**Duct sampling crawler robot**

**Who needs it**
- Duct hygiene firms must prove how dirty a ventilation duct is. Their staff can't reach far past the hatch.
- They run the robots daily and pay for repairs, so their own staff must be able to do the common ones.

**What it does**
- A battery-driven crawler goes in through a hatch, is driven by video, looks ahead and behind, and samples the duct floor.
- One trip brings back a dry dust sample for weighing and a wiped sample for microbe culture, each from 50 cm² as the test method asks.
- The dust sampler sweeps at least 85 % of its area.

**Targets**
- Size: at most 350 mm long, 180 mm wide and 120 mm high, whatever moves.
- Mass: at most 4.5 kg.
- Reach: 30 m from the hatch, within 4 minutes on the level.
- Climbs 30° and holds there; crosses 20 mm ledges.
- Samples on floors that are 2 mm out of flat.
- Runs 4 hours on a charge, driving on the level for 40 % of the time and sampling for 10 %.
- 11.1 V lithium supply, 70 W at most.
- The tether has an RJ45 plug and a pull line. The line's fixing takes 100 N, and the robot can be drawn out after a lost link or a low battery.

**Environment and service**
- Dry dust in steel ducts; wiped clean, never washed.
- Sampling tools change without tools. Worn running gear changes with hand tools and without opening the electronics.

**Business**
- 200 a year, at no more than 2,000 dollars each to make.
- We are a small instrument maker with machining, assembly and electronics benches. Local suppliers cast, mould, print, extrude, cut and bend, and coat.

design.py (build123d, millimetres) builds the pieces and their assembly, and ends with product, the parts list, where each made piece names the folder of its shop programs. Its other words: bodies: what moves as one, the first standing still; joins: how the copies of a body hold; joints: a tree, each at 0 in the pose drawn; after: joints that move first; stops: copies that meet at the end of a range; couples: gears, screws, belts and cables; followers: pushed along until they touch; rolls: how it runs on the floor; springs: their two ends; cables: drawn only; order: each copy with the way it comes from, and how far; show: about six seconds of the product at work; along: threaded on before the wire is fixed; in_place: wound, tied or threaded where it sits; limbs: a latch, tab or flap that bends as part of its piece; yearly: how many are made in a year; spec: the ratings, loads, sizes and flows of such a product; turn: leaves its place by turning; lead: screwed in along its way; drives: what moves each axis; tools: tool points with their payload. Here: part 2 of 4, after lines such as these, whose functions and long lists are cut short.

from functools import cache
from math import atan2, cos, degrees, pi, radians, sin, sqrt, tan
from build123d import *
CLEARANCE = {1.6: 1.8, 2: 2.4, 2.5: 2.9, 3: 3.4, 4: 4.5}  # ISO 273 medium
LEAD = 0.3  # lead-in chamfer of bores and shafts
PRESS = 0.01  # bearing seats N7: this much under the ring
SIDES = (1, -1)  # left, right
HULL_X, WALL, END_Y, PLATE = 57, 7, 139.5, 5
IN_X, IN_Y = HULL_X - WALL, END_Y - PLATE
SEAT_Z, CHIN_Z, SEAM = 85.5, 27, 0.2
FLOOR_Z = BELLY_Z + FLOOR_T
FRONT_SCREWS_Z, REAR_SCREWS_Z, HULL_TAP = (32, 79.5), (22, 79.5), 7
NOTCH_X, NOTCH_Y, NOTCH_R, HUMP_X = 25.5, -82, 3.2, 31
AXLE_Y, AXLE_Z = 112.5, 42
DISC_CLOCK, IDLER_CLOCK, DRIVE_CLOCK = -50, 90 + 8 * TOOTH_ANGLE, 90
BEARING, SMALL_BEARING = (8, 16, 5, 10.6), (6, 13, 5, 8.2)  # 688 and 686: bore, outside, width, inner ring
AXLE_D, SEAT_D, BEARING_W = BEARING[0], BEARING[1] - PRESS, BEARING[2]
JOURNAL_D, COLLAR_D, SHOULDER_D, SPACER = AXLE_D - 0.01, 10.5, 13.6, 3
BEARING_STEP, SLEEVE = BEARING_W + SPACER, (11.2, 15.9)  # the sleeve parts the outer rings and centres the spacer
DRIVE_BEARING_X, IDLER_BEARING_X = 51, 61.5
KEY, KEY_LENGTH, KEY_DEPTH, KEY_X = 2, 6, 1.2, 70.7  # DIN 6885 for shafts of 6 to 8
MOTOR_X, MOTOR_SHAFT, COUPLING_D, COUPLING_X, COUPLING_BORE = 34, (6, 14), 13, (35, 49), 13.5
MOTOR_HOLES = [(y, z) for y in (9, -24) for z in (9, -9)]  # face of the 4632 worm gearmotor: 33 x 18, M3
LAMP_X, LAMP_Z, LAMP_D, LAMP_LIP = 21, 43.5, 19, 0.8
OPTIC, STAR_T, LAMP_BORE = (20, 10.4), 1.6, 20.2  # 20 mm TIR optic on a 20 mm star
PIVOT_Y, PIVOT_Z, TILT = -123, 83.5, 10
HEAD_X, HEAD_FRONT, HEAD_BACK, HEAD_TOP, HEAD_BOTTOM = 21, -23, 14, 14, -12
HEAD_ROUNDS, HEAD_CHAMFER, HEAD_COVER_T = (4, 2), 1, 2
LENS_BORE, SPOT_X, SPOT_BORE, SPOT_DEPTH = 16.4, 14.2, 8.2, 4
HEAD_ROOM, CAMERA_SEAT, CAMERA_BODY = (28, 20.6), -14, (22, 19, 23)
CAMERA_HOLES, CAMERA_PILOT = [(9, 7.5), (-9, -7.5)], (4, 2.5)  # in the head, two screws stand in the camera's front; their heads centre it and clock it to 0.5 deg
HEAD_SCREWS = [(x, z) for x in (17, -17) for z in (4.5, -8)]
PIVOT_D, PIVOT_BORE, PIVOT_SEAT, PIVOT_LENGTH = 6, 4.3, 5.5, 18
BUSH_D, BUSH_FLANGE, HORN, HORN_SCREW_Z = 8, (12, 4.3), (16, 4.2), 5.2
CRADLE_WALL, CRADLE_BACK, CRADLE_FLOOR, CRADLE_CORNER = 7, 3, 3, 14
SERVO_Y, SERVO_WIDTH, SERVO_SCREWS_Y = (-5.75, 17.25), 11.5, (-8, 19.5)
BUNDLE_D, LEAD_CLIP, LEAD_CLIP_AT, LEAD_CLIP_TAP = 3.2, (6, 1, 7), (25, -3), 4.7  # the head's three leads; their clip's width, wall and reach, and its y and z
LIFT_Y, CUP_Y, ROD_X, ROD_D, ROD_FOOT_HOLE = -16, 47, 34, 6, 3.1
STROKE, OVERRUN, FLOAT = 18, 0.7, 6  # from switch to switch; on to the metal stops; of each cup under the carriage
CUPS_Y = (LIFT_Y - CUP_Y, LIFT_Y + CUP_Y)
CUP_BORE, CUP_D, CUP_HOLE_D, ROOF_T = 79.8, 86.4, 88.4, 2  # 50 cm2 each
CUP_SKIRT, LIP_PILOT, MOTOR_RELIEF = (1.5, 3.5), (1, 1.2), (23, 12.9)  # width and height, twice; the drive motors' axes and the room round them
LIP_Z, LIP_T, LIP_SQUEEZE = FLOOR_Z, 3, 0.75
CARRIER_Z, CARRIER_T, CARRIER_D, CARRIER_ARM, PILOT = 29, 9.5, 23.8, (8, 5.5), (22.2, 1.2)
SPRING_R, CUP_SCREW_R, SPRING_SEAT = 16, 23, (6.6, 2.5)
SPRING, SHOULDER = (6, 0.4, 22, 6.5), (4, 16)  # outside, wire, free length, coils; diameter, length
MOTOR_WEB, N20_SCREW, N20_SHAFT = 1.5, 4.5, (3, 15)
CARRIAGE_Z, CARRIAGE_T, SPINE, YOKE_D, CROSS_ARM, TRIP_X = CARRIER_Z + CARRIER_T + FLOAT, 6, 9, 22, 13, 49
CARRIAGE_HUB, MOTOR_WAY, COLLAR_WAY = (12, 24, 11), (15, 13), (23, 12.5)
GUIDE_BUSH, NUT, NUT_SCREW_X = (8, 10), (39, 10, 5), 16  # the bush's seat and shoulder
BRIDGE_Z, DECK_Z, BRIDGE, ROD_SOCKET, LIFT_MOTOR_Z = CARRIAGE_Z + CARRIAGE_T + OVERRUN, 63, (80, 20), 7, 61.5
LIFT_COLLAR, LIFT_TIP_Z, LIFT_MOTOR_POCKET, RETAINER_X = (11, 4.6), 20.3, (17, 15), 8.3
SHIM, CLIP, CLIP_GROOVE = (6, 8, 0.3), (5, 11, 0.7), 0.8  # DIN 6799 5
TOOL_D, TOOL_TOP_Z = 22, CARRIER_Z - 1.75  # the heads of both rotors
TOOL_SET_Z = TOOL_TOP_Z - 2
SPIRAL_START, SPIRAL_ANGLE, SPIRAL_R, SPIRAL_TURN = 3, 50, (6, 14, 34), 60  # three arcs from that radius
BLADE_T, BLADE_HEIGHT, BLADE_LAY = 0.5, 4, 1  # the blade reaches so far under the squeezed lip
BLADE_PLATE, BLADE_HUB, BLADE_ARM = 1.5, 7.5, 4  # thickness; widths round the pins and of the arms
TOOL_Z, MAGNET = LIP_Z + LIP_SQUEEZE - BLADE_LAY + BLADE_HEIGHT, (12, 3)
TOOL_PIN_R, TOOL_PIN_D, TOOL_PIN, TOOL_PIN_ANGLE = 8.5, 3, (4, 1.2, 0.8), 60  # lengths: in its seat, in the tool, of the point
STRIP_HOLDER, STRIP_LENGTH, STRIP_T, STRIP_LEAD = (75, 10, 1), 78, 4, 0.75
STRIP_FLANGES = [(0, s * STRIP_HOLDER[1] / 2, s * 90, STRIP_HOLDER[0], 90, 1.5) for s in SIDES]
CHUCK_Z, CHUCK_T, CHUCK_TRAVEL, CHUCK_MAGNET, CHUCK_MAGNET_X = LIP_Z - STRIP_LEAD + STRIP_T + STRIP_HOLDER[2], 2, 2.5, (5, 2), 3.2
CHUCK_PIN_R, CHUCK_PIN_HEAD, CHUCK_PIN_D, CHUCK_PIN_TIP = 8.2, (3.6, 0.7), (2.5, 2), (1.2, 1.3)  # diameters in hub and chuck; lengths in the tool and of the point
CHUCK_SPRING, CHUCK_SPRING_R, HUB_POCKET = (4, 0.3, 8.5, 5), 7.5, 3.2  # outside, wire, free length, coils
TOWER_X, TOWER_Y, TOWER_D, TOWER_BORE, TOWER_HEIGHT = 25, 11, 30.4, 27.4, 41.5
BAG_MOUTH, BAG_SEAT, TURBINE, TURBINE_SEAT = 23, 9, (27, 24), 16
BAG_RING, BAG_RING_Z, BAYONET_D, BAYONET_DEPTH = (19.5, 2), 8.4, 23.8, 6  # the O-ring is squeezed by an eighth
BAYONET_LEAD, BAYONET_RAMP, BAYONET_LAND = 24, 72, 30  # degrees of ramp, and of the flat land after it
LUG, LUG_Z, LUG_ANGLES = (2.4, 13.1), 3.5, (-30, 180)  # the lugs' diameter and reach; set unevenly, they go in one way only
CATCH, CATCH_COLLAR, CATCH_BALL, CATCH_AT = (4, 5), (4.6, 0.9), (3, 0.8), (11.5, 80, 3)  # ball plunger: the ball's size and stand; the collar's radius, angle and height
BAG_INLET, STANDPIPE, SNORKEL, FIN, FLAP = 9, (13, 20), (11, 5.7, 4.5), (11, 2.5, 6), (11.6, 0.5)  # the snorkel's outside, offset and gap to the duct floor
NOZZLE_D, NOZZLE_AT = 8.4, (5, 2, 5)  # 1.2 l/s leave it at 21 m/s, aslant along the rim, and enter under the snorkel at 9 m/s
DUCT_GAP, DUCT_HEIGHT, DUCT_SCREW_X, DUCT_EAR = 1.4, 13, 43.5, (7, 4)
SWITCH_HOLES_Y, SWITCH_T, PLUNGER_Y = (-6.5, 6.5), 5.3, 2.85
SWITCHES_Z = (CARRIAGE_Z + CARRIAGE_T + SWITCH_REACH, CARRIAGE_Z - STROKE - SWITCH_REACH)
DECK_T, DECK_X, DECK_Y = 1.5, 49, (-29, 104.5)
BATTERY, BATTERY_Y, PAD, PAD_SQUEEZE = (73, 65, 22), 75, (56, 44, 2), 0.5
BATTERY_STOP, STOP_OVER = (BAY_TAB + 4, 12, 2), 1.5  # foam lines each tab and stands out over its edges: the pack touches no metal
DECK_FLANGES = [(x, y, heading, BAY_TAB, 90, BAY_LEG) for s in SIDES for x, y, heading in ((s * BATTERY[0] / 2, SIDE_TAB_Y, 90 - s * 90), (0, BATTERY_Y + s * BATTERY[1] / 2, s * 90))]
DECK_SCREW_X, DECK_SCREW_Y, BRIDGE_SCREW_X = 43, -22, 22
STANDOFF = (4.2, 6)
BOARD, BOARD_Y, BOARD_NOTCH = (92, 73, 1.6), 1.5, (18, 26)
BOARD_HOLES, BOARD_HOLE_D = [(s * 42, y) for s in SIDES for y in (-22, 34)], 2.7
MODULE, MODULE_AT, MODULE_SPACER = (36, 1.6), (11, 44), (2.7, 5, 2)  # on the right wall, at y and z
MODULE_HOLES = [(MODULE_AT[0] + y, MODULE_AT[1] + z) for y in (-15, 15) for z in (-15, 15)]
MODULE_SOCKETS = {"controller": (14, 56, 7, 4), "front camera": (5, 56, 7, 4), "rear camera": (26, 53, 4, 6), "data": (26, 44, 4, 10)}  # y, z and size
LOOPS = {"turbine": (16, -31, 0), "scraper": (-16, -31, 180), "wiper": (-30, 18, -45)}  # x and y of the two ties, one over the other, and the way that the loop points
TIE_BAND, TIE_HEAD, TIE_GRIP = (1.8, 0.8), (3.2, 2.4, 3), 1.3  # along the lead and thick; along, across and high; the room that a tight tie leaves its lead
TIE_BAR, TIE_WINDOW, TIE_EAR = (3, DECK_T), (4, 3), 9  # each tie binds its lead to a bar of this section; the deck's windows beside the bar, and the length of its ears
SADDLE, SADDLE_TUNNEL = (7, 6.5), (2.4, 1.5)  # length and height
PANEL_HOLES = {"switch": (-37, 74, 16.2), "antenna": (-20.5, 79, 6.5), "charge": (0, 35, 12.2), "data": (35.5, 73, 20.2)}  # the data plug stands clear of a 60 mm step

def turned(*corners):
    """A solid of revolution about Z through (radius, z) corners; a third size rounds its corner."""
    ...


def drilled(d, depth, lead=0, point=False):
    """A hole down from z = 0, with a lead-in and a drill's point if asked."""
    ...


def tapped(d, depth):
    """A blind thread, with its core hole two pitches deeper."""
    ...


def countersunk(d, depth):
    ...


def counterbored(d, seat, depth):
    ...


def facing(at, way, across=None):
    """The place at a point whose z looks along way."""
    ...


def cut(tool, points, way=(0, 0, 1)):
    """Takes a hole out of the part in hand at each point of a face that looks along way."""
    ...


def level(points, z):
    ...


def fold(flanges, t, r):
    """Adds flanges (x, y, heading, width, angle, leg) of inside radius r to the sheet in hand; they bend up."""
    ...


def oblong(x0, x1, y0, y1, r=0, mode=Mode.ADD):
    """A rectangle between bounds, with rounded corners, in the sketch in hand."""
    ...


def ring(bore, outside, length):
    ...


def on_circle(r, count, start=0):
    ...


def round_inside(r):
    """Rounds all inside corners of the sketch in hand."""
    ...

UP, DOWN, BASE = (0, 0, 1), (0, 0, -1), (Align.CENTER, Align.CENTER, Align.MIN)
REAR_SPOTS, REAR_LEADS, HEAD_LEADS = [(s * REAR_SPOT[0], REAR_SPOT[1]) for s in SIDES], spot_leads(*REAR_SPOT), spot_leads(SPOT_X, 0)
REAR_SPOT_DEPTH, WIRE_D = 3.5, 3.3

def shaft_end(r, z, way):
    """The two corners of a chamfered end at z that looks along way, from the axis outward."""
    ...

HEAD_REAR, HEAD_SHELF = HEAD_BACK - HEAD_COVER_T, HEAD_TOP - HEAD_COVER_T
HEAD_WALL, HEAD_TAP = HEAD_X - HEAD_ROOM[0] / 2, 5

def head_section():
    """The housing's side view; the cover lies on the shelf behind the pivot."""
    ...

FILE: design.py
@cache
def make_camera_housing():
    with BuildPart() as housing:
        extrude(Plane.YZ * head_section(), HEAD_X, both=True)
        seen = [e for e in housing.edges() if abs(e.center().X) > HEAD_X - 0.01 and (e.center().Y < -1 or e.center().Z < HEAD_BOTTOM + 0.01)]
        chamfer(seen, HEAD_CHAMFER)
        with BuildSketch(Plane.XZ.offset(-HEAD_REAR)):
            RectangleRounded(*HEAD_ROOM, 3.2)
        extrude(amount=HEAD_REAR - CAMERA_SEAT, mode=Mode.SUBTRACT)
        front, back = (0, -1, 0), (0, 1, 0)
        cut(drilled(LENS_BORE, CAMERA_SEAT - HEAD_FRONT, LEAD), [(0, HEAD_FRONT, 0)], front)
        cut(drilled(SPOT_BORE, SPOT_DEPTH, LEAD), [(s * SPOT_X, HEAD_FRONT, 0) for s in SIDES], front)
        cut(drilled(WIRE_D, CAMERA_SEAT - HEAD_FRONT), [(x, HEAD_FRONT, z) for x, z in HEAD_LEADS], front)
        cut(drilled(*CAMERA_PILOT), [(x, CAMERA_SEAT, z) for x, z in CAMERA_HOLES], back)
        cut(tapped(2, HEAD_TAP), [(x, HEAD_REAR, z) for x, z in HEAD_SCREWS], back)
        cut(drilled(2, HEAD_WALL), [(HEAD_X, 0, s * HORN_SCREW_Z) for s in SIDES], (1, 0, 0))
        cut(drilled(PIVOT_D, HEAD_WALL, LEAD), [(-HEAD_X, 0, 0)], (-1, 0, 0))
    return housing.part


HEAD_COVER_X, HEAD_COVER_BEND = HEAD_X - HEAD_CHAMFER, HEAD_TOP - 2 * HEAD_COVER_T
HEAD_COVER_FLANGES = [(0, HEAD_COVER_BEND, 90, 2 * HEAD_COVER_X, 90, HEAD_BACK - 2 * HEAD_COVER_T - SEAM)]


def head_cover_base():
    with BuildSketch() as base:
        oblong(-HEAD_COVER_X, HEAD_COVER_X, HEAD_BOTTOM + 0.5, HEAD_COVER_BEND)
    return base.sketch


@cache
def make_camera_cover():
    """Closes the head's back and the rear half of its top; z = 0 is its outside."""
    with BuildPart() as cover:
        extrude(head_cover_base(), HEAD_COVER_T)
        fold(HEAD_COVER_FLANGES, HEAD_COVER_T, HEAD_COVER_T)
        cut(countersunk(2, HEAD_COVER_T), level(HEAD_SCREWS, 0), DOWN)
    return cover.part


PIVOT_SHANK = [*shaft_end(PIVOT_D / 2 - 0.015, PIVOT_LENGTH, 1), (PIVOT_D / 2 - 0.015, PIVOT_LENGTH - PIVOT_SEAT), (PIVOT_D / 2 + 0.2, PIVOT_LENGTH - PIVOT_SEAT), *shaft_end(PIVOT_D / 2 + 0.2, 0, -1)[::-1]]
BUSH_BORE = PIVOT_D + 0.5
BUSH_SKIN = [*shaft_end(BUSH_D / 2 - 0.02, CRADLE_WALL, 1), (BUSH_D / 2 - 0.02, 0), (BUSH_FLANGE[0] / 2, 0), (BUSH_FLANGE[0] / 2, -BUSH_FLANGE[1])]


@cache
def make_camera_pivot():
    """Hollow, for the camera's lead"""
    return turned((PIVOT_BORE / 2, PIVOT_LENGTH), *PIVOT_SHANK, (PIVOT_BORE / 2, 0))


@cache
def make_pivot_bush():
    """Its flange spaces the head in the notch"""
    return turned((BUSH_BORE / 2, CRADLE_WALL), *BUSH_SKIN, (BUSH_BORE / 2, -BUSH_FLANGE[1]))


# ======== Sampler
N20_HOLES, N20_BOSS_HOLE = [(s * N20_SCREW, 0) for s in SIDES], 4  # reamed in line with the bearing's seat
BRIDGE_T, ROD_LENGTH, ROD_TAP = DECK_Z - BRIDGE_Z, BRIDGE_Z + ROD_SOCKET - FLOOR_Z, 8.5
LIFT_WEB, LIFT_HEAD_ROOM, CLIP_ROOM = LIFT_MOTOR_Z - MOTOR_WEB - BRIDGE_Z, (12.4, 6.4), 11.6
RETAINERS = [(s * RETAINER_X, 0) for s in SIDES]


@cache
def make_lift_bridge():
    """Its shoulder bears on the bearing's outer ring only, and two screw heads hold that ring up; its underside is the upper stop."""
    with BuildPart() as bridge:
        with BuildSketch():
            RectangleRounded(*BRIDGE, 3)
        extrude(amount=BRIDGE_T)
        with BuildSketch(Plane.XY.offset(BRIDGE_T)):
            RectangleRounded(*LIFT_MOTOR_POCKET, 3.2)
        extrude(amount=LIFT_MOTOR_Z - DECK_Z, mode=Mode.SUBTRACT)
        cut(drilled(*SMALL_BEARING[1:3], 0.2), [(0, 0, 0)], DOWN)
        cut(tapped(2.5, HULL_TAP), level(RETAINERS, 0), DOWN)
        with BuildSketch():
            Circle(CLIP_ROOM / 2)
            SlotOverall(*LIFT_HEAD_ROOM)
        extrude(amount=LIFT_WEB, mode=Mode.SUBTRACT)
        cut(drilled(N20_BOSS_HOLE, BRIDGE_T), [(0, 0, BRIDGE_T)])
        cut(drilled(CLEARANCE[1.6], BRIDGE_T), level(N20_HOLES, BRIDGE_T))
        cut(drilled(ROD_D, ROD_SOCKET, LEAD), [(s * ROD_X, 0, 0) for s in SIDES], DOWN)
        cut(countersunk(2.5, BRIDGE_T), [(s * ROD_X, 0, BRIDGE_T) for s in SIDES])
        cut(tapped(3, HULL_TAP), [(s * BRIDGE_SCREW_X, 0, BRIDGE_T) for s in SIDES])
    return bridge.part


ROD_R = ROD_D / 2 - 0.04


@cache
def make_guide_rod():
    with BuildPart() as rod:
        add(turned((0, ROD_LENGTH), *shaft_end(ROD_R, ROD_LENGTH, 1), *shaft_end(ROD_R, 0, -1)[::-1], (0, 0)))
        cut(tapped(2.5, ROD_TAP), [(0, 0, ROD_LENGTH)])
        cut(tapped(2.5, ROD_TAP), [(0, 0, 0)], DOWN)
    return rod.part


LIFT_LENGTH, LIFT_JOURNAL_R, LIFT_STEP, LIFT_TOP = BRIDGE_Z - LIFT_TIP_Z, SMALL_BEARING[0] / 2 - 0.005, 0.8, 7
LIFT_BORE, CLIP_Z = LIFT_TOP + BRIDGE_Z - LIFT_MOTOR_Z + N20_SHAFT[1] + 0.5, SMALL_BEARING[2] + SHIM[2]
CLIP_GROOVE_Z = CLIP_Z + (CLIP[2] - CLIP_GROOVE) / 2
LIFT_JOURNAL = [*shaft_end(LIFT_JOURNAL_R, LIFT_TOP, 1), (LIFT_JOURNAL_R, 0), (4, 0), (4, -LIFT_STEP), (LIFT_COLLAR[0] / 2, -LIFT_STEP)]
LIFT_THREAD = [(2.3, -LIFT_LENGTH), (3, 0.7 - LIFT_LENGTH), (3, -LIFT_COLLAR[1]), (LIFT_COLLAR[0] / 2, -LIFT_COLLAR[1])]
LIFT_SET_Z, LIFT_RELIEF = -(LIFT_STEP + LIFT_COLLAR[1]) / 2, (4.6, 2)


@cache
def make_lift_screw():
    """M6 x 1, self-locking; z = 0 bears on the ball bearing's inner ring, and a clip above it carries the hanging sampler."""
    with BuildPart() as screw:
        add(turned((0, LIFT_JOURNAL[0][1]), *LIFT_JOURNAL, *LIFT_THREAD[::-1], (0, -LIFT_LENGTH)))
        cut(ring(LIFT_RELIEF[0], LIFT_COLLAR[0], LIFT_RELIEF[1]), [(0, 0, -LIFT_COLLAR[1] - LIFT_RELIEF[1])])
        cut(ring(CLIP[0], CLIP[1], CLIP_GROOVE), [(0, 0, CLIP_GROOVE_Z)])
        cut(drilled(N20_SHAFT[0], LIFT_BORE, LEAD), [(0, 0, LIFT_JOURNAL[0][1])])
        cut(drilled(2.5, LIFT_COLLAR[0] / 2), [(0, LIFT_COLLAR[0] / 2, LIFT_SET_Z)], (0, 1, 0))
    return screw.part


NUT_HOLES, NUT_SCREW_SEAT = [(s * NUT_SCREW_X, 0) for s in SIDES], 3


@cache
def make_lift_nut():
    """z = 0 seats under the carriage."""
    with BuildPart() as nut:
        with BuildSketch():
            RectangleRounded(*NUT[:2], 2)
        extrude(amount=-NUT[2])
        cut(drilled(6, NUT[2]), [(0, 0, 0)])
        cut(drilled(3, NUT[2]), level(NUT_HOLES, 0))
    return nut.part


SPRING_LENGTH = CARRIAGE_Z + SPRING_SEAT[1] - CARRIER_Z - CARRIER_ARM[1]


def make_float_spring():
    return ring(SPRING[0] - 2 * SPRING[1], SPRING[0], SPRING_LENGTH)


SPINDLES, SPRING_HOLES, CUP_HOLES = [(0, y - LIFT_Y) for y in CUPS_Y], on_circle(SPRING_R, 3, 90), on_circle(CUP_SCREW_R, 3, 90)
HANGERS, HANGER_D = [(x, y + spindle) for _, spindle in SPINDLES for x, y in SPRING_HOLES], SHOULDER[0] + 0.3  # the play lets each cup tilt by 4 deg


def three_arms(r, width):
    """Three arms about the place in hand, in the sketch in hand."""
    with PolarLocations(r / 2, 3, 90):
        SlotCenterToCenter(r, width)


@cache
def make_carriage():
    """Rigid on the nut and the rods; each cup hangs from it on three springs, and its long arm works the limit switches."""
    inner, outer, half = CARRIAGE_HUB
    with BuildPart() as carriage:
        with BuildSketch():
            SlotCenterToCenter(2 * CUP_Y, SPINE, rotation=90)
            SlotCenterToCenter(2 * ROD_X, CROSS_ARM)
            oblong(0, TRIP_X, -SPINE / 2, SPINE / 2, 2)
            Polygon(*[(s * x, s * y) for s in SIDES for x, y in ((outer, CROSS_ARM / 2), (inner, half), (-inner, half), (-outer, CROSS_ARM / 2))], align=None)
            with Locations(*SPINDLES):
                Circle(YOKE_D / 2)
                three_arms(SPRING_R, SPINE)
            round_inside(3.2)
            RectangleRounded(*COLLAR_WAY, 3.2, mode=Mode.SUBTRACT)
            with Locations(*SPINDLES):
                RectangleRounded(*MOTOR_WAY, 2.6, mode=Mode.SUBTRACT)
        extrude(amount=CARRIAGE_T)
        cut(drilled(GUIDE_BUSH[0], CARRIAGE_T, LEAD), [(s * ROD_X, 0, 0) for s in SIDES], DOWN)
        cut(drilled(*SPRING_SEAT), level(HANGERS, 0), DOWN)
        cut(drilled(HANGER_D, CARRIAGE_T), level(HANGERS, 0), DOWN)
        cut(counterbored(3, NUT_SCREW_SEAT, CARRIAGE_T), level(NUT_HOLES, CARRIAGE_T))
    return carriage.part


BUSH_DROP = CARRIAGE_Z - STROKE - OVERRUN - FLOOR_Z
GUIDE_SKIN = [*shaft_end(GUIDE_BUSH[0] / 2 + 2 * PRESS, CARRIAGE_T, 1), (GUIDE_BUSH[0] / 2 + 2 * PRESS, 0), (GUIDE_BUSH[1] / 2, 0), *shaft_end(GUIDE_BUSH[1] / 2, -BUSH_DROP, -1)[::-1]]


@cache
def make_guide_bush():
    """z = 0 seats under the carriage; its foot meets the floor as the lower stop."""
    r = ROD_D / 2
    return turned((r, CARRIAGE_T - LEAD), (r + LEAD, CARRIAGE_T), *GUIDE_SKIN, (r + LEAD, -BUSH_DROP), (r, LEAD - BUSH_DROP))


@cache
def make_cup_carrier():
    """Carries one cup, with its rotor's bearing and motor; z = 0 lies on the cup's roof."""
    with BuildPart() as carrier:
        with BuildSketch():
            Circle(CARRIER_D / 2)
            three_arms(CUP_SCREW_R, CARRIER_ARM[0])
            round_inside(4.2)
        extrude(amount=CARRIER_ARM[1])
        with Locations((0, 0, -PILOT[1])):
            Cylinder(PILOT[0] / 2, PILOT[1] + CARRIER_T, align=BASE)
        cut(drilled(SEAT_D, PILOT[1] + BEARING_W, LEAD), [(0, 0, -PILOT[1])], DOWN)
        cut(drilled(SHOULDER_D, CARRIER_T - MOTOR_WEB), [(0, 0, 0)], DOWN)
        cut(drilled(N20_BOSS_HOLE, CARRIER_T), [(0, 0, CARRIER_T)])
        cut(drilled(CLEARANCE[1.6], CARRIER_T), level(N20_HOLES, CARRIER_T))
        cut(drilled(3, CARRIER_ARM[1]), level(SPRING_HOLES + CUP_HOLES, 0), DOWN)
    return carrier.part


CUP_RIM, LIP_D = LIP_Z + LIP_T - CARRIER_Z, CUP_D - 2 * LIP_PILOT[0]


@cache
def cup_blank():
    """z = 0 is the roof's top. The skirt stays in the belly seal when the cup is down, and a rim places and shields the lip."""
    r, hole, tip = CUP_D / 2, PILOT[0] / 2 + 0.15, CUP_RIM - LIP_PILOT[1]
    skirt = [(r - CUP_SKIRT[0], 0), (r - CUP_SKIRT[0], CUP_SKIRT[1]), (r - 0.5, CUP_SKIRT[1]), (r, CUP_SKIRT[1] - 1)]
    rim = [(r, tip + 0.8), (r - 0.3, tip), (LIP_D / 2, tip), (LIP_D / 2, CUP_RIM), (CUP_BORE / 2, CUP_RIM)]
    with BuildPart() as cup:
        add(turned((hole, 0), *skirt, *rim, (CUP_BORE / 2, -ROOF_T), (hole, -ROOF_T)))
        cut(drilled(CLEARANCE[3], ROOF_T), level(CUP_HOLES, 0))
    return cup.part


def tie_saddle(lead, cup_y):
    """Stands on a cup's roof. The lead lies along its top, and the tie passes through the tunnel below."""
    x, y, heading = LOOPS[lead]
    with BuildPart() as saddle:
        with BuildSketch(Plane.XZ):
            oblong(-SADDLE[0] / 2, SADDLE[0] / 2, 0, SADDLE[1])
            with Locations((0, SADDLE[1] - TIE_BAR[1] - SADDLE_TUNNEL[1] / 2)):
                Rectangle(*SADDLE_TUNNEL, mode=Mode.SUBTRACT)
        extrude(amount=TIE_BAR[0] / 2, both=True)
    return Location((x, y - cup_y), heading) * saddle.part


@cache
def make_wiper_cup():
    """Its skirt dips under both drive motors."""
    with BuildPart() as cup:
        add(cup_blank())
        add(tie_saddle("wiper", CUPS_Y[1]))
        cut(drilled(2 * MOTOR_RELIEF[1], CUP_D / 2), [(s * MOTOR_RELIEF[0], CUP_D / 2, AXLE_Z - CARRIER_Z) for s in SIDES], (0, 1, 0))
    return cup.part


BAG_AT, TURBINE_AT = (-TOWER_X, TOWER_Y), (TOWER_X, TOWER_Y)
DUCT_Z, DUCT_HOLES = TOWER_HEIGHT + DUCT_GAP, [(s * DUCT_SCREW_X, TOWER_Y) for s in SIDES]
TURBINE_WIRE_Z, TURBINE_SLOT, TOWER_EAR, DUCT_NUT = TURBINE_SEAT + 12, 2.4, (9, 7), (3, 5.5, 2.4)
BAG_PLACE, TURBINE_PLACE = (Location((x, y, z), (0, 0, degrees(atan2(y, x)))) for x, y, z in ((*BAG_AT, -ROOF_T), (*TURBINE_AT, 0)))  # x looks outward
BAG_TOP, CATCH_PLACE = BAG_SEAT + ROOF_T, Rot(0, 0, CATCH_AT[1]) * facing((CATCH_AT[0], 0, CATCH_AT[2]), (1, 0, 0))


def bag_socket():
    """The bag's mouth from the roof's underside up. Two ramps draw the O-ring in; the lugs then run along flat lands to a stop,
    where the ball catch drops into its dimple. The rotor turns the way that tightens them."""
    r, half, mouth, run_out = BAYONET_D / 2, LUG[0] / 2 + 0.3, 13, 7
    climb = BAYONET_RAMP + mouth
    with BuildPart() as ramp:
        with BuildLine():
            path = Helix(BAYONET_LEAD, BAYONET_LEAD * climb / 360, r)
        with BuildSketch(Plane.XZ):
            oblong(r - 1, LUG[1] + 0.3, -half, half)
        sweep(path=path, is_frenet=True)
    with BuildPart() as land:
        with BuildSketch(Plane.XZ):
            oblong(r - 1.5, LUG[1] + 0.4, -half, half)
        revolve(axis=Axis.Z, revolution_arc=BAYONET_LAND + run_out + 1)
    with BuildPart() as socket:
        add(turned((0, 0), (r + 0.5, 0), (r, 0.5), (r, BAYONET_DEPTH), (BAG_MOUTH / 2, BAYONET_DEPTH + 1), (BAG_MOUTH / 2, BAG_TOP), (0, BAG_TOP)))
        for angle in LUG_ANGLES:
            add(Location((0, 0, LUG_Z - BAYONET_LEAD * climb / 360), (0, 0, angle - BAYONET_LAND - climb)) * ramp.part)
            add(Location((0, 0, LUG_Z), (0, 0, angle - BAYONET_LAND - 1)) * land.part)
        with Locations(CATCH_PLACE * Pos(0, 0, CATCH_BALL[1] - CATCH_BALL[0] / 2)):
            Sphere(CATCH_BALL[0] / 2 + 0.04)
    return socket.part


def nozzle():
    """A funnel under the turbine, and a bore that blows down and clockwise along the rim."""
    with BuildPart() as way:
        for place, d in (((0, 0, TURBINE_SEAT), BAG_MOUTH), (NOZZLE_AT, NOZZLE_D)):
            with BuildSketch(Plane(place)):
                Circle(d / 2)
        loft()
        with Locations(NOZZLE_AT):
            Sphere(NOZZLE_D / 2 + 0.3)
        with Locations(facing(NOZZLE_AT, (0, -1, -1))):
            Cylinder(NOZZLE_D / 2, 15, align=BASE)
    return way.part


@cache
def make_scraper_cup():
    """A cup with two towers: air rises through the bag in one and comes back through the turbine in the other."""
    with BuildPart() as cup:
        add(cup_blank())
        with Locations(*level([BAG_AT, TURBINE_AT], -1)):
            Cylinder(TOWER_D / 2, TOWER_HEIGHT + 1, align=BASE)
        with BuildSketch(Plane.XY.offset(DUCT_Z - TOWER_EAR[1])):
            with Locations(*[(s * (TOWER_X + DUCT_SCREW_X) / 2, TOWER_Y) for s in SIDES]):
                SlotCenterToCenter(DUCT_SCREW_X - TOWER_X, TOWER_EAR[0])
        extrude(amount=TOWER_EAR[1])
        with BuildSketch(Plane.XY.offset(DUCT_Z - TOWER_EAR[1])):
            with Locations(*DUCT_HOLES):
                RegularPolygon(DUCT_NUT[1] / 2 + 0.1, 6, major_radius=False, rotation=30)
        extrude(amount=DUCT_NUT[2], mode=Mode.SUBTRACT)
        cut(drilled(TOWER_D + 0.4, DUCT_GAP), level([BAG_AT, TURBINE_AT], DUCT_Z))
        cut(drilled(TOWER_BORE, TOWER_HEIGHT - BAG_SEAT), [(*BAG_AT, TOWER_HEIGHT)])
        add(BAG_PLACE * bag_socket(), mode=Mode.SUBTRACT)
        cut(drilled(TOWER_BORE, TOWER_HEIGHT - TURBINE_SEAT), [(*TURBINE_AT, TOWER_HEIGHT)])
        add(TURBINE_PLACE * nozzle(), mode=Mode.SUBTRACT)
        with BuildSketch(Plane.XZ.offset(-TOWER_Y)):  # the turbine's lead slides down an open slot
            oblong(TOWER_X - TURBINE_SLOT / 2, TOWER_X + TURBINE_SLOT / 2, TURBINE_WIRE_Z - 2, DUCT_Z + 2, 1)
        extrude(amount=-TOWER_D, mode=Mode.SUBTRACT)
        cut(drilled(CLEARANCE[3], TOWER_EAR[1]), level(DUCT_HOLES, DUCT_Z))
        add([tie_saddle(lead, CUPS_Y[0]) for lead in ("turbine", "scraper")])
    return cup.part


@cache
def make_return_duct():
    """Bridges both towers; z = 0 lies on their gaskets."""
    with BuildPart() as duct:
        with BuildSketch():
            SlotCenterToCenter(2 * TOWER_X, TOWER_D)
        extrude(amount=DUCT_HEIGHT)
        fillet(duct.faces().sort_by(Axis.Z)[-1].edges(), 4)
        with BuildSketch():
            SlotCenterToCenter(2 * DUCT_SCREW_X, DUCT_EAR[0])
        extrude(amount=DUCT_EAR[1])
        with BuildSketch(Plane.XY.offset(2)):
            SlotCenterToCenter(2 * TOWER_X, BAG_MOUTH + 2)
        extrude(amount=DUCT_HEIGHT - 4, mode=Mode.SUBTRACT)
        cut(drilled(BAG_MOUTH, 2), [(s * TOWER_X, 0, 2) for s in SIDES])
        cut(drilled(CLEARANCE[3], DUCT_EAR[1]), [(x, 0, DUCT_EAR[1]) for x, _ in DUCT_HOLES])
    return duct.part


GASKET = (BAG_MOUTH, TOWER_D, 2)


def make_duct_gasket():
    """Closed-cell foam, squeezed by 30 %."""
    return ring(*GASKET)


def make_turbine_mount():
    """Seals and cushions the turbine's foot; the gasket bears on its top."""
    return ring(BAG_MOUTH, TURBINE[0], GASKET[2])


SNORKEL_LENGTH, PIPE_TOP = CARRIER_Z - ROOF_T - LIP_Z - LIP_SQUEEZE - SNORKEL[2], BAG_TOP + STANDPIPE[1]

@cache
def make_bag_connector():
    """Twisted into the bag tower by its fin; z = 0 is flush with the roof. The snorkel reaches down to the rim, where the scraper
    and the jet bring the dust, 1.5 over the scraper's arms, and the standpipe keeps 1.8 cm3 of it in the bag."""
    foot, r, groove, half, pipe = BAYONET_D / 2 - 0.15, BAG_MOUTH / 2 - 0.15, BAG_RING[0] / 2, 0.65 * BAG_RING[1], STANDPIPE[0] / 2
    with BuildPart() as plug:
        add(turned((0, 0), (foot, 0), (foot, BAYONET_DEPTH - 0.2), (r, BAYONET_DEPTH + 0.8), (r, BAG_RING_Z - half), (groove, BAG_RING_Z - half), (groove, BAG_RING_Z + half), (r, BAG_RING_Z + half),
                   (r, BAG_TOP - 0.4), (r - 0.4, BAG_TOP), (pipe, BAG_TOP), (pipe, PIPE_TOP - 0.6), (pipe - 0.6, PIPE_TOP), (0, PIPE_TOP)))
        with Locations(*[Rot(0, 0, angle) * facing((0, 0, LUG_Z), (1, 0, 0)) for angle in LUG_ANGLES]):
            Cylinder(LUG[0] / 2, LUG[1], align=BASE)
        with Locations((SNORKEL[1], 0, -SNORKEL_LENGTH)):
            Cylinder(SNORKEL[0] / 2, SNORKEL_LENGTH, align=BASE)
        with BuildSketch():
            oblong(-FIN[0], SNORKEL[1], -FIN[1] / 2, FIN[1] / 2, 1)
        extrude(amount=-FIN[2])
        with BuildLine():
            bore = FilletPolyline((SNORKEL[1], 0, -SNORKEL_LENGTH), (SNORKEL[1], 0, 0), (0, 0, BAG_TOP - 1), (0, 0, PIPE_TOP), radius=BAG_INLET)
        with BuildSketch(Plane(bore @ 0)):
            Circle(BAG_INLET / 2)
        sweep(path=bore, mode=Mode.SUBTRACT)
        with Locations(CATCH_PLACE * Pos(0, 0, 1)):
            add(drilled(CATCH_COLLAR[0] + 0.2, CATCH_COLLAR[1] + 1), mode=Mode.SUBTRACT)
            add(drilled(CATCH[0] + 0.1, CATCH[1] + 1.2), mode=Mode.SUBTRACT)
    return plug.part


FLAP_HINGE = -3.5


def make_bag_flap():
    """Stuck to the standpipe's rim behind its hinge line; the air lifts it, and it falls shut when the turbine stops."""
    return turned((0, 0), (FLAP[0] / 2, 0), (FLAP[0] / 2, FLAP[1]), (0, FLAP[1]))


@cache
def make_cup_lip():
    """Stuck on the cup, inside its rim; z = 0 seals on the duct floor."""
    return ring(CUP_BORE, LIP_D, LIP_T)


TOOL_JOURNAL_R = AXLE_D / 2 - 0.015  # bonded into the bearing, which so takes the magnet's pull


def rotor_skin(face):
    """The corners of a rotor whose face lies at that height, from its journal down."""
    neck, head = CARRIER_Z - face, TOOL_TOP_Z - face
    return [*shaft_end(TOOL_JOURNAL_R, neck + BEARING_W, 1), (TOOL_JOURNAL_R, neck), (COLLAR_D / 2, neck), (COLLAR_D / 2, head), (TOOL_D / 2, head), *shaft_end(TOOL_D / 2, 0, -1)[::-1]]


def rotor_blank(face):
    """With the bore and the set screw's thread for the motor's shaft; z = 0 is its face."""
    skin = rotor_skin(face)
    top = skin[0][1]
    with BuildPart() as blank:
        add(turned((0, top), *skin, (0, 0)))
        cut(drilled(N20_SHAFT[0], top, LEAD), [(0, 0, top)])
        cut(drilled(2.5, TOOL_D / 2), [(0, TOOL_D / 2, TOOL_SET_Z - face)], (0, 1, 0))
    return blank.part


TOOL_PINS = on_circle(TOOL_PIN_R, 2, TOOL_PIN_ANGLE)


@cache
def make_tool_holder():
    """A magnet in its face holds the scraper with about 20 N; two pointed pins centre and turn it."""
    with BuildPart() as holder:
        add(rotor_blank(TOOL_Z))
        cut(drilled(MAGNET[0] + 0.1, MAGNET[1]), [(0, 0, 0)], DOWN)
        cut(drilled(TOOL_PIN_D - 2 * PRESS, TOOL_PIN[0], point=True), level(TOOL_PINS, 0), DOWN)
    return holder.part


PIN_SKIN = [(TOOL_PIN_D / 2 - TOOL_PIN[2], TOOL_PIN[1] + TOOL_PIN[2]), (TOOL_PIN_D / 2, TOOL_PIN[1]), *shaft_end(TOOL_PIN_D / 2, -TOOL_PIN[0], -1)[::-1]]


@cache
def make_tool_pin():
    """z = 0 is the holder's face."""
    return turned((0, PIN_SKIN[0][1]), *PIN_SKIN, (0, -TOOL_PIN[0]))


def spiral_band(near, far):
    """The band between two distances ahead of an arm's leading edge, seen from above."""
    with BuildSketch() as band:
        with BuildLine():
            starts, ends = [], []
            for ahead in (near, far):
                way = Vector(1, 0).rotate(Axis.Z, -SPIRAL_ANGLE)
                starts.append(here := Vector(SPIRAL_START, 0) + way.rotate(Axis.Z, 90) * ahead)
                for r in SPIRAL_R:
                    arc = JernArc(here, way, r + ahead, -SPIRAL_TURN)
                    here, way = arc @ 1, arc % 1
                ends.append(here)
            Line(*starts)
            Line(*ends)
        make_face()
    return band.sketch


@cache
def make_blade_holder():
    """Two swept-back arms, flat enough to pass under the snorkel; it turns anticlockwise, and its top lies on the magnet."""
    arm, ahead = spiral_band(-BLADE_ARM, 0), spiral_band(0, BLADE_ARM)
    with BuildPart() as holder:
        with BuildSketch():
            SlotCenterToCenter(2 * TOOL_PIN_R, BLADE_HUB, rotation=TOOL_PIN_ANGLE)
            with PolarLocations(0, 2):
                add(arm)
                add(ahead, mode=Mode.SUBTRACT)
            with Locations(*TOOL_PINS):
                Circle(TOOL_PIN_D / 2 + 0.1, mode=Mode.SUBTRACT)
        extrude(amount=BLADE_PLATE)
    return holder.part


@cache
def make_scraper():
    """A rubber strip, stuck round an arm's leading edge; the pair lay over on the duct floor with about 3 N. z = 0 is its tip."""
    with BuildPart() as blade:
        extrude(spiral_band(0, BLADE_T), BLADE_HEIGHT, dir=UP)
    return blade.part


HUB_Z = CHUCK_Z + CHUCK_T + CHUCK_TRAVEL
HUB_T, CHUCK_SPRING_LENGTH = TOOL_TOP_Z - HUB_Z, CHUCK_TRAVEL + HUB_POCKET
CHUCK_PINS, CHUCK_MAGNETS, CHUCK_SPRINGS = on_circle(CHUCK_PIN_R, 2), on_circle(CHUCK_MAGNET_X, 2), on_circle(CHUCK_SPRING_R, 2, 45)
HUB_PIN_HOLE, HUB_HEAD_HOLE, HUB_SPRING_HOLE = CHUCK_PIN_D[0] + 0.2, CHUCK_PIN_HEAD[0] + 0.3, CHUCK_SPRING[0] + 0.3


@cache
def make_wiper_hub():
    """The chuck's two pins slide in it and take the torque; their play lets the felt lie flat. Their heads are the lower stop, and its face the upper."""
    with BuildPart() as hub:
        add(rotor_blank(HUB_Z))
        cut(drilled(HUB_PIN_HOLE, HUB_T), level(CHUCK_PINS, HUB_T))
        cut(drilled(HUB_HEAD_HOLE, HUB_POCKET), level(CHUCK_PINS, HUB_T))
        cut(drilled(HUB_SPRING_HOLE, HUB_POCKET), level(CHUCK_SPRINGS, 0), DOWN)
    return hub.part


def chuck_base():
    with BuildSketch() as base:
        Circle(TOOL_D / 2)
    return base.sketch


@cache
def make_wiper_chuck():
    """Two magnets of opposite poles hold the strip holder with about 9 N, and don't pull on the motor's shaft; z = 0 is its face."""
    with BuildPart() as chuck:
        extrude(chuck_base(), CHUCK_T)
        cut(drilled(CHUCK_PIN_D[1] - 2 * PRESS, CHUCK_T), level(CHUCK_PINS, CHUCK_T))
        cut(drilled(CHUCK_MAGNET[0] + 0.1, CHUCK_T), level(CHUCK_MAGNETS, CHUCK_T))
    return chuck.part


CHUCK_PIN_SEAT = TOOL_TOP_Z - HUB_POCKET - CHUCK_Z
CHUCK_PIN_SKIN = [(0.3, -sum(CHUCK_PIN_TIP)), (CHUCK_PIN_D[1] / 2, -CHUCK_PIN_TIP[0]), (CHUCK_PIN_D[1] / 2, CHUCK_T), (CHUCK_PIN_D[0] / 2, CHUCK_T), (CHUCK_PIN_D[0] / 2, CHUCK_PIN_SEAT),
                  (CHUCK_PIN_HEAD[0] / 2, CHUCK_PIN_SEAT), (CHUCK_PIN_HEAD[0] / 2, CHUCK_PIN_SEAT + CHUCK_PIN_HEAD[1])]


@cache
def make_chuck_pin():
    """Pressed through the chuck up to its shoulder; its point centres and turns the strip holder. z = 0 is the chuck's face."""
    return turned((0, CHUCK_PIN_SKIN[0][1]), *CHUCK_PIN_SKIN, (0, CHUCK_PIN_SKIN[-1][1]))


def make_chuck_spring():
    return ring(CHUCK_SPRING[0] - 2 * CHUCK_SPRING[1], CHUCK_SPRING[0], CHUCK_SPRING_LENGTH)


STRIP, STRIP_HOLE = (STRIP_LENGTH, STRIP_HOLDER[1] + 2 * STRIP_HOLDER[2] + 0.8), CHUCK_PIN_D[1] + 0.2


def strip_holder_base():
    with BuildSketch() as base:
        Rectangle(*STRIP_HOLDER[:2])
        with Locations(*CHUCK_PINS):
            Circle(STRIP_HOLE / 2, mode=Mode.SUBTRACT)
    return base.sketch


@cache
def make_strip_holder():
    """A channel that pinches the wiping strip; z = 0 lies on the magnets."""
    t = STRIP_HOLDER[2]
    with BuildPart() as holder:
        extrude(strip_holder_base(), t)
        fold(STRIP_FLANGES, t, t)
    return holder.part


def make_wiping_strip():
    with BuildPart() as strip:
        Box(*STRIP, STRIP_T, align=BASE)
        cut(drilled(CHUCK_PIN_D[1] + 1, STRIP_T), level(CHUCK_PINS, STRIP_T))
    return strip.part


# ======== Deck and controller
DECK_HOLES = [*[(s * BRIDGE_SCREW_X, LIFT_Y) for s in SIDES], *[(s * DECK_SCREW_X, AXLE_Y + DECK_SCREW_Y) for s in SIDES]]


def deck_base():
    with BuildSketch() as base:
        oblong(-DECK_X, DECK_X, *DECK_Y, 3)
        for x, y, heading, width, _, leg in DECK_FLANGES:
            with Locations(Location((x, y), heading)):
                oblong(-3, leg + 7, -width / 2 - 2, width / 2 + 2, 0.9, Mode.SUBTRACT)
                oblong(-4, 0, -width / 2, width / 2)
        oblong(-BOARD_NOTCH[0] / 2, BOARD_NOTCH[0] / 2, DECK_Y[0] - 5, LIFT_Y + BOARD_NOTCH[0] / 2, 3, Mode.SUBTRACT)
        oblong(-DECK_X - 5, -DECK_X + 12, -12, 26, 3, Mode.SUBTRACT)  # cable ways
        for s in SIDES:
            oblong(*sorted((s * (DECK_X - 10), s * (DECK_X + 5))), 39, 55, 2, Mode.SUBTRACT)
        for x, y, _ in (LOOPS["turbine"], LOOPS["scraper"]):  # ears for the front ties
            oblong(x - TIE_EAR / 2, x + TIE_EAR / 2, y - TIE_BAR[0] / 2, DECK_Y[0] + 2, 1)
        with Locations(*[Location((x, y), heading) for x, y, heading in LOOPS.values()]):
            with GridLocations(0, TIE_BAR[0] + TIE_WINDOW[1], 1, 2):
                RectangleRounded(*TIE_WINDOW, 0.5, mode=Mode.SUBTRACT)
        with Locations(*DECK_HOLES):
            Circle(CLEARANCE[3] / 2, mode=Mode.SUBTRACT)
        with Locations(*BOARD_HOLES):
            Circle(STANDOFF[0] / 2, mode=Mode.SUBTRACT)
    return base.sketch


@cache
def make_deck():
    """Ties the lift to the motor brackets; carries the controller and the upper ends of the service loops, and four lined tabs shut in the battery. It is deburred and anodised."""
    with BuildPart() as deck:
        extrude(deck_base(), DECK_T)
        fold(DECK_FLANGES, DECK_T, DECK_T)
    return deck.part


def pad(length, width, t):
    with BuildPart() as foam:
        with BuildSketch():
            RectangleRounded(length, width, 2)
        extrude(amount=t)
    return foam.part


CAMERA_PAD = (16, 16, 4)


def make_battery_pad():
    return pad(*PAD)


def make_battery_stop():
    return pad(*BATTERY_STOP)


def make_camera_pad():
    """Soft heat-conducting silicone; squeezed by a quarter, it holds the 10 g camera on its seat with 20 N."""
    return pad(*CAMERA_PAD)


def board_outline():
    front = BOARD_Y - BOARD[1] / 2
    with BuildSketch() as outline:
        oblong(-BOARD[0] / 2, BOARD[0] / 2, front, front + BOARD[1], 2)
        oblong(-BOARD_NOTCH[0] / 2, BOARD_NOTCH[0] / 2, front - 5, front + BOARD_NOTCH[1], 2, Mode.SUBTRACT)
    return outline.sketch


def make_controller_board():
    with BuildPart() as board:
        extrude(board_outline(), BOARD[2])
        cut(drilled(BOARD_HOLE_D, BOARD[2]), level(BOARD_HOLES, BOARD[2]))
    return board.part


# ======== Bought parts, to their catalogue sizes
KEY_SIZE = {1.6: 1.5, 2: 1.5, 2.5: 2, 3: 2.5, 4: 3}  # ISO 4762 sockets
SMALL_KEY = {2: 1.3, 2.5: 1.5, 3: 2, 4: 2.5}  # ISO 10642 and 7380


def screw(head, d, length, key, top, socket):
    with BuildPart() as part:
        add(turned((0, top), *head, (d / 2, 0.1 * d - length), (0.4 * d, -length), (0, -length)))
        with BuildSketch(Plane.XY.offset(top)):
            RegularPolygon(key / 2, 6, major_radius=False)
        extrude(amount=-socket, mode=Mode.SUBTRACT)
    return part.part


@cache
def make_countersunk_screw(d, length):
    return screw([(1.12 * d, 0), (d / 2, -0.62 * d)], d, length, SMALL_KEY[d], 0, 0.44 * d)


@cache
def make_cap_screw(d, length):
    r = {1.6: 1.5, 2: 1.9, 2.5: 2.25, 3: 2.75}[d]
    return screw([(r - 0.1 * d, d), (r, 0.9 * d), (r, 0), (d / 2, 0)], d, length, KEY_SIZE[d], d, 0.55 * d)


@cache
def make_button_screw(d, length):
    return screw([(0.4 * d, 0.55 * d), (0.75 * d, 0.36 * d), (0.95 * d, 0.08 * d), (0.95 * d, 0), (d / 2, 0)], d, length, SMALL_KEY[d], 0.55 * d, 0.35 * d)


@cache
def make_set_screw(d, length):
    return screw([(d / 2, 0)], d, length, {2.5: 1.3, 3: 1.5, 4: 2}[d], 0, 0.4 * d)


def make_shoulder_screw():
    """z = 0 is the shoulder's end."""
    r, length = SHOULDER[0] / 2 - 0.01, SHOULDER[1]
    return screw([(3.5, length + 3), (3.5, length), (r, length), (r, 0), (1.5, 0)], 3, 4, 2, length + 3, 1.6)


def make_nut(d, across, t):
    with BuildPart() as nut:
        with BuildSketch():
            RegularPolygon(across / 2, 6, major_radius=False)
            Circle(d / 2, mode=Mode.SUBTRACT)
        extrude(amount=t)
    return nut.part


def make_inner_ring(bore, outside, width, inner):
    return ring(bore, inner, width)


def make_outer_ring(bore, outside, width, inner):
    r, gap = outside / 2, inner / 2 + 0.2
    return turned((gap, 0), (r - 0.3, 0), (r, 0.3), (r, width - 0.3), (r - 0.3, width), (gap, width))


def make_pin(d, length):
    return turned((0, 0), (0.4 * d, 0), (d / 2, 0.1 * d), (d / 2, length - 0.1 * d), (0.4 * d, length), (0, length))


def make_clip(bore, outside, t, gap):
    """A ring that is open toward +x."""
    with BuildPart() as clip:
        add(ring(bore, outside, t))
        with Locations((outside / 2, 0)):
            Box(outside, gap, t, align=BASE, mode=Mode.SUBTRACT)
    return clip.part


def make_grommet(bore, outside, length):
    """A little over its hole's size."""
    return ring(bore, outside + 0.2, length)


def make_magnet(d, t):
    return turned((0, 0), (d / 2, 0), (d / 2, t), (0, t))


def make_lead_clip():
    """z = 0 lies on the cradle, with the screw at the origin and the loop toward +x; the loop squeezes the leads by 0.2."""
    width, wall, reach = LEAD_CLIP
    r = BUNDLE_D / 2 + wall
    with BuildPart() as clip:
        with BuildSketch(Plane.XZ):
            oblong(-width / 2, reach, 0, 2 * wall)
            with Locations((reach, r)):
                Circle(r)
                Circle(BUNDLE_D / 2 - 0.1, mode=Mode.SUBTRACT)
        extrude(amount=width / 2, both=True)
        cut(drilled(CLEARANCE[2.5], 2 * wall), [(0, 0, 2 * wall)])
    return clip.part


@cache
def make_lead_tie():
    """Drawn tight round a bar under z = 0 and the lead that lies on it along x; its head is toward +y, and its tail is cut flush."""
    half, t = TIE_BAR[0] / 2, TIE_BAR[1]
    ridge = half * tan(2 * atan2(TIE_GRIP / 2, half))
    with BuildSketch() as bound:
        Polygon((-half, -t), (half, -t), (half, 0), (0, ridge), (-half, 0), align=None)
        fillet(bound.vertices().sort_by(Axis.Y)[-1], TIE_GRIP / 2)
    with BuildPart() as tie:
        with BuildSketch(Plane.YZ):
            offset(bound.sketch, TIE_BAND[1])
            add(bound.sketch, mode=Mode.SUBTRACT)
        extrude(amount=TIE_BAND[0] / 2, both=True)
        with Locations((0, half + TIE_HEAD[1] / 2, -t / 2)):
            Box(*TIE_HEAD)
    return tie.part


def make_ball_catch():
    """z = 0 is the collar's face; the ball stands as it does in its dimple."""
    with BuildPart() as catch:
        add(turned((0, 0), (CATCH_COLLAR[0] / 2, 0), (CATCH_COLLAR[0] / 2, -CATCH_COLLAR[1]), (CATCH[0] / 2, -CATCH_COLLAR[1]), *shaft_end(CATCH[0] / 2, -CATCH[1], -1)[::-1], (0, -CATCH[1])))
        with Locations((0, 0, CATCH_BALL[1] - CATCH_BALL[0] / 2)):
            Sphere(CATCH_BALL[0] / 2)
    return catch.part


def make_o_ring(bore, cord):
    with BuildPart() as o_ring:
        Torus((bore + cord) / 2, cord / 2)
    return o_ring.part


def make_key():
    with BuildPart() as key:
        with BuildSketch(Plane.YZ):
            SlotOverall(KEY_LENGTH, KEY, rotation=90)
        extrude(amount=KEY)
    return key.part


def make_motor_shaft(d, length, inside):
    """A D-shaft with its flat toward +x."""
    with BuildPart() as shaft:
        add(turned((0, -inside), (d / 2, -inside), *shaft_end(d / 2, length, 1)[::-1], (0, length)))
        with Locations((d - 0.5, 0, 2)):
            Box(d, d, length, align=BASE, mode=Mode.SUBTRACT)
    return shaft.part


def make_drive_motor():
    """4632 worm gearbox, 370 motor and Hall encoder; z = 0 is the output face."""
    with BuildPart() as motor:
        with BuildSketch():
            oblong(-31, 15, -16, 16, 3)
        extrude(amount=-22)
        with Locations(facing((-31, 0, -11), (-1, 0, 0))):
            add(turned((0, 0), (12.2, 0), (12.2, 31), (11, 31), (11, 34), (7, 34), (7, 38), (0, 38)))
        cut(drilled(MOTOR_SHAFT[0] + 0.06, 12.2), [(0, 0, 0)])
        cut(drilled(3, 6), level(MOTOR_HOLES, 0))
    return motor.part


def make_n20(encoder):
    with BuildPart() as motor:
        with Locations((0, 0, -24)):
            Box(12, 10, 24, align=BASE)
        with BuildSketch(Plane.XY.offset(-9)):
            Rectangle(14, 14)
            Circle(6, mode=Mode.SUBTRACT)
        extrude(amount=-15, mode=Mode.SUBTRACT)
        Cylinder(N20_BOSS_HOLE / 2 - 0.01, 0.7, align=BASE)
        with Locations(facing((0, 0, -24), DOWN)):
            Cylinder(4.5 if encoder else 2.5, 5.5 if encoder else 1.2, align=BASE)
            if encoder:
                Box(12, 12, 2, align=BASE)
        cut(drilled(N20_SHAFT[0] + 0.06, 8.9), [(0, 0, 0.7)])
        cut(drilled(1.6, 2.4), level(N20_HOLES, 0))
    return motor.part


SERVO_TOP, SPLINE = 4, (4.8, 4)


def make_tilt_servo():
    """z = 0 is the top of the output boss; x runs along the case."""
    lugs = -CRADLE_WALL
    with BuildPart() as servo:
        with BuildSketch(Plane.XY.offset(-SERVO_TOP)):
            oblong(*SERVO_Y, -SERVO_WIDTH / 2, SERVO_WIDTH / 2, 0.8)
        extrude(amount=-20)
        with BuildSketch(Plane.XY.offset(lugs)):
            oblong(SERVO_SCREWS_Y[0] - 2.3, SERVO_SCREWS_Y[1] + 2.3, -SERVO_WIDTH / 2, SERVO_WIDTH / 2, 0.8)
        extrude(amount=-1.5)
        with Locations((0, 0, -SERVO_TOP)):
            Cylinder(SERVO_WIDTH / 2 - 0.2, SERVO_TOP, align=BASE)
        cut(drilled(SPLINE[0] + 0.06, 8.2), [(0, 0, 0)])
        cut(drilled(2.2, 1.5), [(x, 0, lugs) for x in SERVO_SCREWS_Y])
    return servo.part


def make_servo_output():
    return turned((0, -8), (SPLINE[0] / 2, -8), *shaft_end(SPLINE[0] / 2, SPLINE[1], 1)[::-1], (0, SPLINE[1]))


def make_servo_horn():
    with BuildPart() as horn:
        add(ring(SPLINE[0], *HORN))
        cut(countersunk(2, HORN[1]), [(0, s * HORN_SCREW_Z, HORN[1]) for s in SIDES])
    return horn.part


def make_camera():
    """z = 0 is the body's front; the lens looks along +z."""
    r, length = LENS_BORE / 2 - 0.4, CAMERA_SEAT - HEAD_FRONT
    with BuildPart() as camera:
        with BuildSketch():
            RectangleRounded(*CAMERA_BODY[:2], 1)
        extrude(amount=-CAMERA_BODY[2])
        add(turned((0, 0), (r, 0), (r, length - 0.4), (r - 0.4, length), (5, length), (4.2, length - 0.8), (4.2, length - 2), (0, length - 2)))
        cut(drilled(2, 4.5), level(CAMERA_HOLES, 0))
    return camera.part


def make_camera_lens():
    with BuildPart() as lens:
        with BuildSketch(Plane.XZ):
            with BuildLine():
                Polyline((0, 1.8), (0, 0), (4.2, 0), (4.2, 0.8))
                TangentArc((0, 1.8), (4.2, 0.8), tangent=(1, 0))
            make_face()
        revolve(axis=Axis.Z)
    return lens.part


def make_led_board(d, notch, count):
    """The pads lie on the LED's side, beside notches in the rim; the first notch is toward +x."""
    with BuildPart() as board:
        with BuildSketch():
            Circle(d / 2)
            with PolarLocations(notch[0] + d / 2, count):
                SlotOverall(d, notch[1], mode=Mode.SUBTRACT)
        extrude(amount=STAR_T)
    return board.part


def make_led():
    with BuildPart() as led:
        Cylinder(2.4, 1.7, align=BASE)
        fillet(led.edges().sort_by(Axis.Z)[-1], 1.2)
    return led.part


OPTIC_CONE = [(4, 0), (6.6, 3.6), (8.4, 7.6), (8.9, OPTIC[1] - 1.2)]


def make_optic_holder():
    """A window in its foot, toward +x, clears the leads and their solder joints."""
    r = OPTIC[0] / 2
    with BuildPart() as holder:
        add(turned(*OPTIC_CONE, (r, OPTIC[1] - 1.2), (r, 0)))
        with Locations((r, 0)):
            Box(8, 7, 2, align=BASE, mode=Mode.SUBTRACT)
    return holder.part


def make_optic():
    """A bead rings its face inside the bezel's window."""
    r, top, bead = OPTIC[0] / 2, OPTIC[1], LAMP_D / 2 - 0.2
    return turned((0, 3.5), (2.7, 3.5), (2.9, 0), *OPTIC_CONE, (r, top - 1.2), (r, top), (bead, top), (bead, top + 0.6, 0.3), (bead - 0.8, top + 0.6, 0.3), (bead - 0.8, top), (3, top), (2.5, top - 2), (0, top - 2))


def make_main_switch():
    """z = 0 is the panel's outside."""
    return turned((0, 1.2), (5.5, 1.2), (5.5, 1.6), (8, 1.6), (9, 0.6), (9, 0), (8, 0), (8, -13), (7, -13), (7, -22), (0, -22))


def make_charge_socket():
    """Keyed, with three sunk contacts: plus, minus and the pack's thermistor."""
    with BuildPart() as socket:
        add(turned((0, 6.5), (6, 6.5), (6, 1.5), (7.5, 1.5), (7.5, 0), (6, 0), (6, -9), (4.5, -9), (4.5, -13), (0, -13)))
        cut(drilled(1.2, 5), level(on_circle(2.3, 3, 90), 6.5))
        cut(drilled(1.6, 4), [(0, -5.2, 6.5)])
    return socket.part


def make_dust_cap(d, depth):
    """Stretched over a socket's nose of diameter d; z = 0 lies on the socket's end."""
    r = 0.97 * d / 2
    return turned((0, 0), (r, 0), (r, -depth), (r + 1.2, -depth), (r + 1.2, 1.2, 0.8), (0, 1.2))


def make_data_socket():
    with BuildPart() as socket:
        add(turned((0, 7), (11.5, 7), (11.5, 2.5), (12.5, 2.5), (12.5, 0), (10, 0), (10, -13), (9.5, -13), (9.5, -22), (0, -22)))
        with BuildSketch(Plane.XY.offset(7)):
            Rectangle(11.9, 6.9)  # IEC 60603-7
            oblong(-3, 3, 0, 6)
        extrude(amount=-14, mode=Mode.SUBTRACT)
    return socket.part


def make_antenna_socket():
    """SMA bulkhead; its collar lies inside the panel at z = 0."""
    return turned((0, 11.5), (3.175, 11.5), (3.175, 0), (4.5, 0), (4.5, -2), (1.5, -2), (1.5, -7), (0, -7))


def make_antenna():
    with BuildPart() as antenna:
        add(turned((3.175, 0), (4.5, 0), (4.5, 5), (3.8, 13), (0, 13), (0, 4.7), (3.175, 4.7)))
        fillet(antenna.edges().sort_by(Axis.Z)[-1], 2)
    return antenna.part


def make_tether_eye():
    with BuildPart() as eye:
        add(turned((0, 2.5), (3, 2.5), (4.5, 1.2), (4.5, 0), (2, 0), (2, -5), (0, -5)))
        with Locations(Location((0, 0, 8), (90, 0, 0))):
            Torus(5.3, 1.5)
    return eye.part


def make_limit_switch():
    """z = 0 lies on the wall; the plunger looks along +y."""
    with BuildPart() as switch:
        with BuildSketch():
            oblong(-6.65, 6.65, -2.5, 4.2)
            SlotCenterToCenter(2 * SWITCH_HOLES_Y[1], 5.5)
        extrude(amount=SWITCH_T)
        cut(drilled(3.1, SWITCH_T), [(x, 0, SWITCH_T) for x in SWITCH_HOLES_Y])
        cut(drilled(1.86, 4), [(-PLUNGER_Y, 4.2, SWITCH_T / 2)], (0, 1, 0))
    return switch.part


def make_switch_plunger():
    return turned((0, 0), (0.6, 0), (0.9, -0.3), (0.9, -4.8), (0, -4.8))


def make_turbine():
    """Air enters round the hub at the top and leaves through the ring of vanes below."""
    r, h = TURBINE[0] / 2, TURBINE[1]
    with BuildPart() as turbine:
        add(turned((11, 0), (r, 0), (r, h), (7, h), (11, h - 7)))
        add(turned((0, 0), (7.5, 0), (7.5, h - 9), (2, h - 3), (0, h - 3)))
        with Locations((0, 0, 1)):
            with PolarLocations(9.3, 5):
                Box(4.6, 1, 10, align=BASE)
    return turbine.part


def make_dust_bag():
    neck, r = STANDPIPE[0] / 2 - 0.2, BAG_MOUTH / 2 - 1
    return turned((neck, 0), (neck + 0.8, 0), (neck + 0.8, 7), (r, 11), (r, 30), (r - 2, 32), (0, 32), (0, 31.4), (r - 2.3, 31.4), (r - 0.6, 29.7), (r - 0.6, 11.3), (neck, 7.3))


def make_battery():
    with BuildPart() as pack:
        Box(*BATTERY, align=BASE)
        fillet(pack.edges().filter_by(Axis.X), 6)
    return pack.part


def make_video_module():
    """Drawn in the side view; z = 0 lies on the spacers, the shield reaches into the wall's pocket, and the sockets stand toward the hull's middle."""
    with BuildPart() as module:
        with BuildSketch():
            with Locations(MODULE_AT):
                RectangleRounded(MODULE[0], MODULE[0], 2)
            with Locations(*MODULE_HOLES):
                Circle(MODULE_SPACER[0] / 2, mode=Mode.SUBTRACT)
        extrude(amount=MODULE[1])
        with BuildSketch():
            with Locations(MODULE_AT):
                Rectangle(MODULE[0] - 2, 22)
        extrude(amount=-6)
        with BuildSketch(Plane.XY.offset(MODULE[1])):
            for y, z, *size in MODULE_SOCKETS.values():
                with Locations((y, z)):
                    Rectangle(*size)
        extrude(amount=6)
    return module.part


# ======== Places
def side(s, x, y, z=AXLE_Z, turn=0):
    """On the left (1) or right (-1) side, with z looking outward and y up."""
    return facing((s * x, y, z), (s, 0, 0), (0, s, 0)) * Rot(0, 0, turn)


def rearward(s, x):
    """On a rear axle, with z looking outward and x to the rear."""
    return facing((s * x, AXLE_Y, AXLE_Z), (s, 0, 0), (0, 1, 0))


def at(place, points, z=0, flip=False):
    """Places at points of a face of something placed; flipped ones look the other way."""
    return [place * Pos(x, y, z) * Rot(180 * flip, 0, 0) for x, y in points]


WHEELS = [(s, y, clock) for s in SIDES for y, clock in ((AXLE_Y, DRIVE_CLOCK), (-AXLE_Y, IDLER_CLOCK))]
BEARING_PLACES = [side(s, (DRIVE_BEARING_X if y > 0 else IDLER_BEARING_X) + k * BEARING_STEP, y) for s, y, _ in WHEELS for k in (0, 1)]
FRONT = facing((0, -IN_Y, 0), (0, -1, 0), (1, 0, 0))
REAR = facing((0, IN_Y, 0), (0, 1, 0), (-1, 0, 0))
HEAD = Pos(0, PIVOT_Y, PIVOT_Z) * Rot(TILT, 0, 0)
HEAD_FACE = HEAD * Rot(90, 0, 0)
HEAD_COVER = HEAD_FACE * Pos(0, 0, -HEAD_BACK)
HORN_PLACE = HEAD * facing((HEAD_X, 0, 0), (1, 0, 0), (0, 1, 0))
SERVO = facing((NOTCH_X, PIVOT_Y, PIVOT_Z), (-1, 0, 0), (0, 1, 0))
CARRIAGE, LIFT = Pos(0, LIFT_Y, CARRIAGE_Z), Pos(0, LIFT_Y, BRIDGE_Z)
CUPS = SCRAPER_CUP, WIPER_CUP = [Pos(0, y, CARRIER_Z) for y in CUPS_Y]
BAG, SPRING_FEET = SCRAPER_CUP * BAG_PLACE, [p for cup in CUPS for p in at(cup, SPRING_HOLES, CARRIER_ARM[1])]
SHAFT_DOWN = Rot(0, 180, 0)
ROTOR_MOTORS = [cup * Pos(0, 0, CARRIER_T) * SHAFT_DOWN for cup in CUPS]
LIFT_MOTOR = Pos(0, LIFT_Y, LIFT_MOTOR_Z) * SHAFT_DOWN
TOOL, CHUCK = Pos(0, CUPS_Y[0], TOOL_Z), Pos(0, CUPS_Y[1], CHUCK_Z)
CHUCK_SPRING_FEET = at(CHUCK, CHUCK_SPRINGS, CHUCK_T)
SWITCHES = [facing((IN_X, LIFT_Y, z), (-1, 0, 0), (0, way, 0)) for z, way in zip(SWITCHES_Z, SIDES)]
PANEL = {name: REAR * Pos(x, z, PLATE) for name, (x, z, _) in PANEL_HOLES.items()}
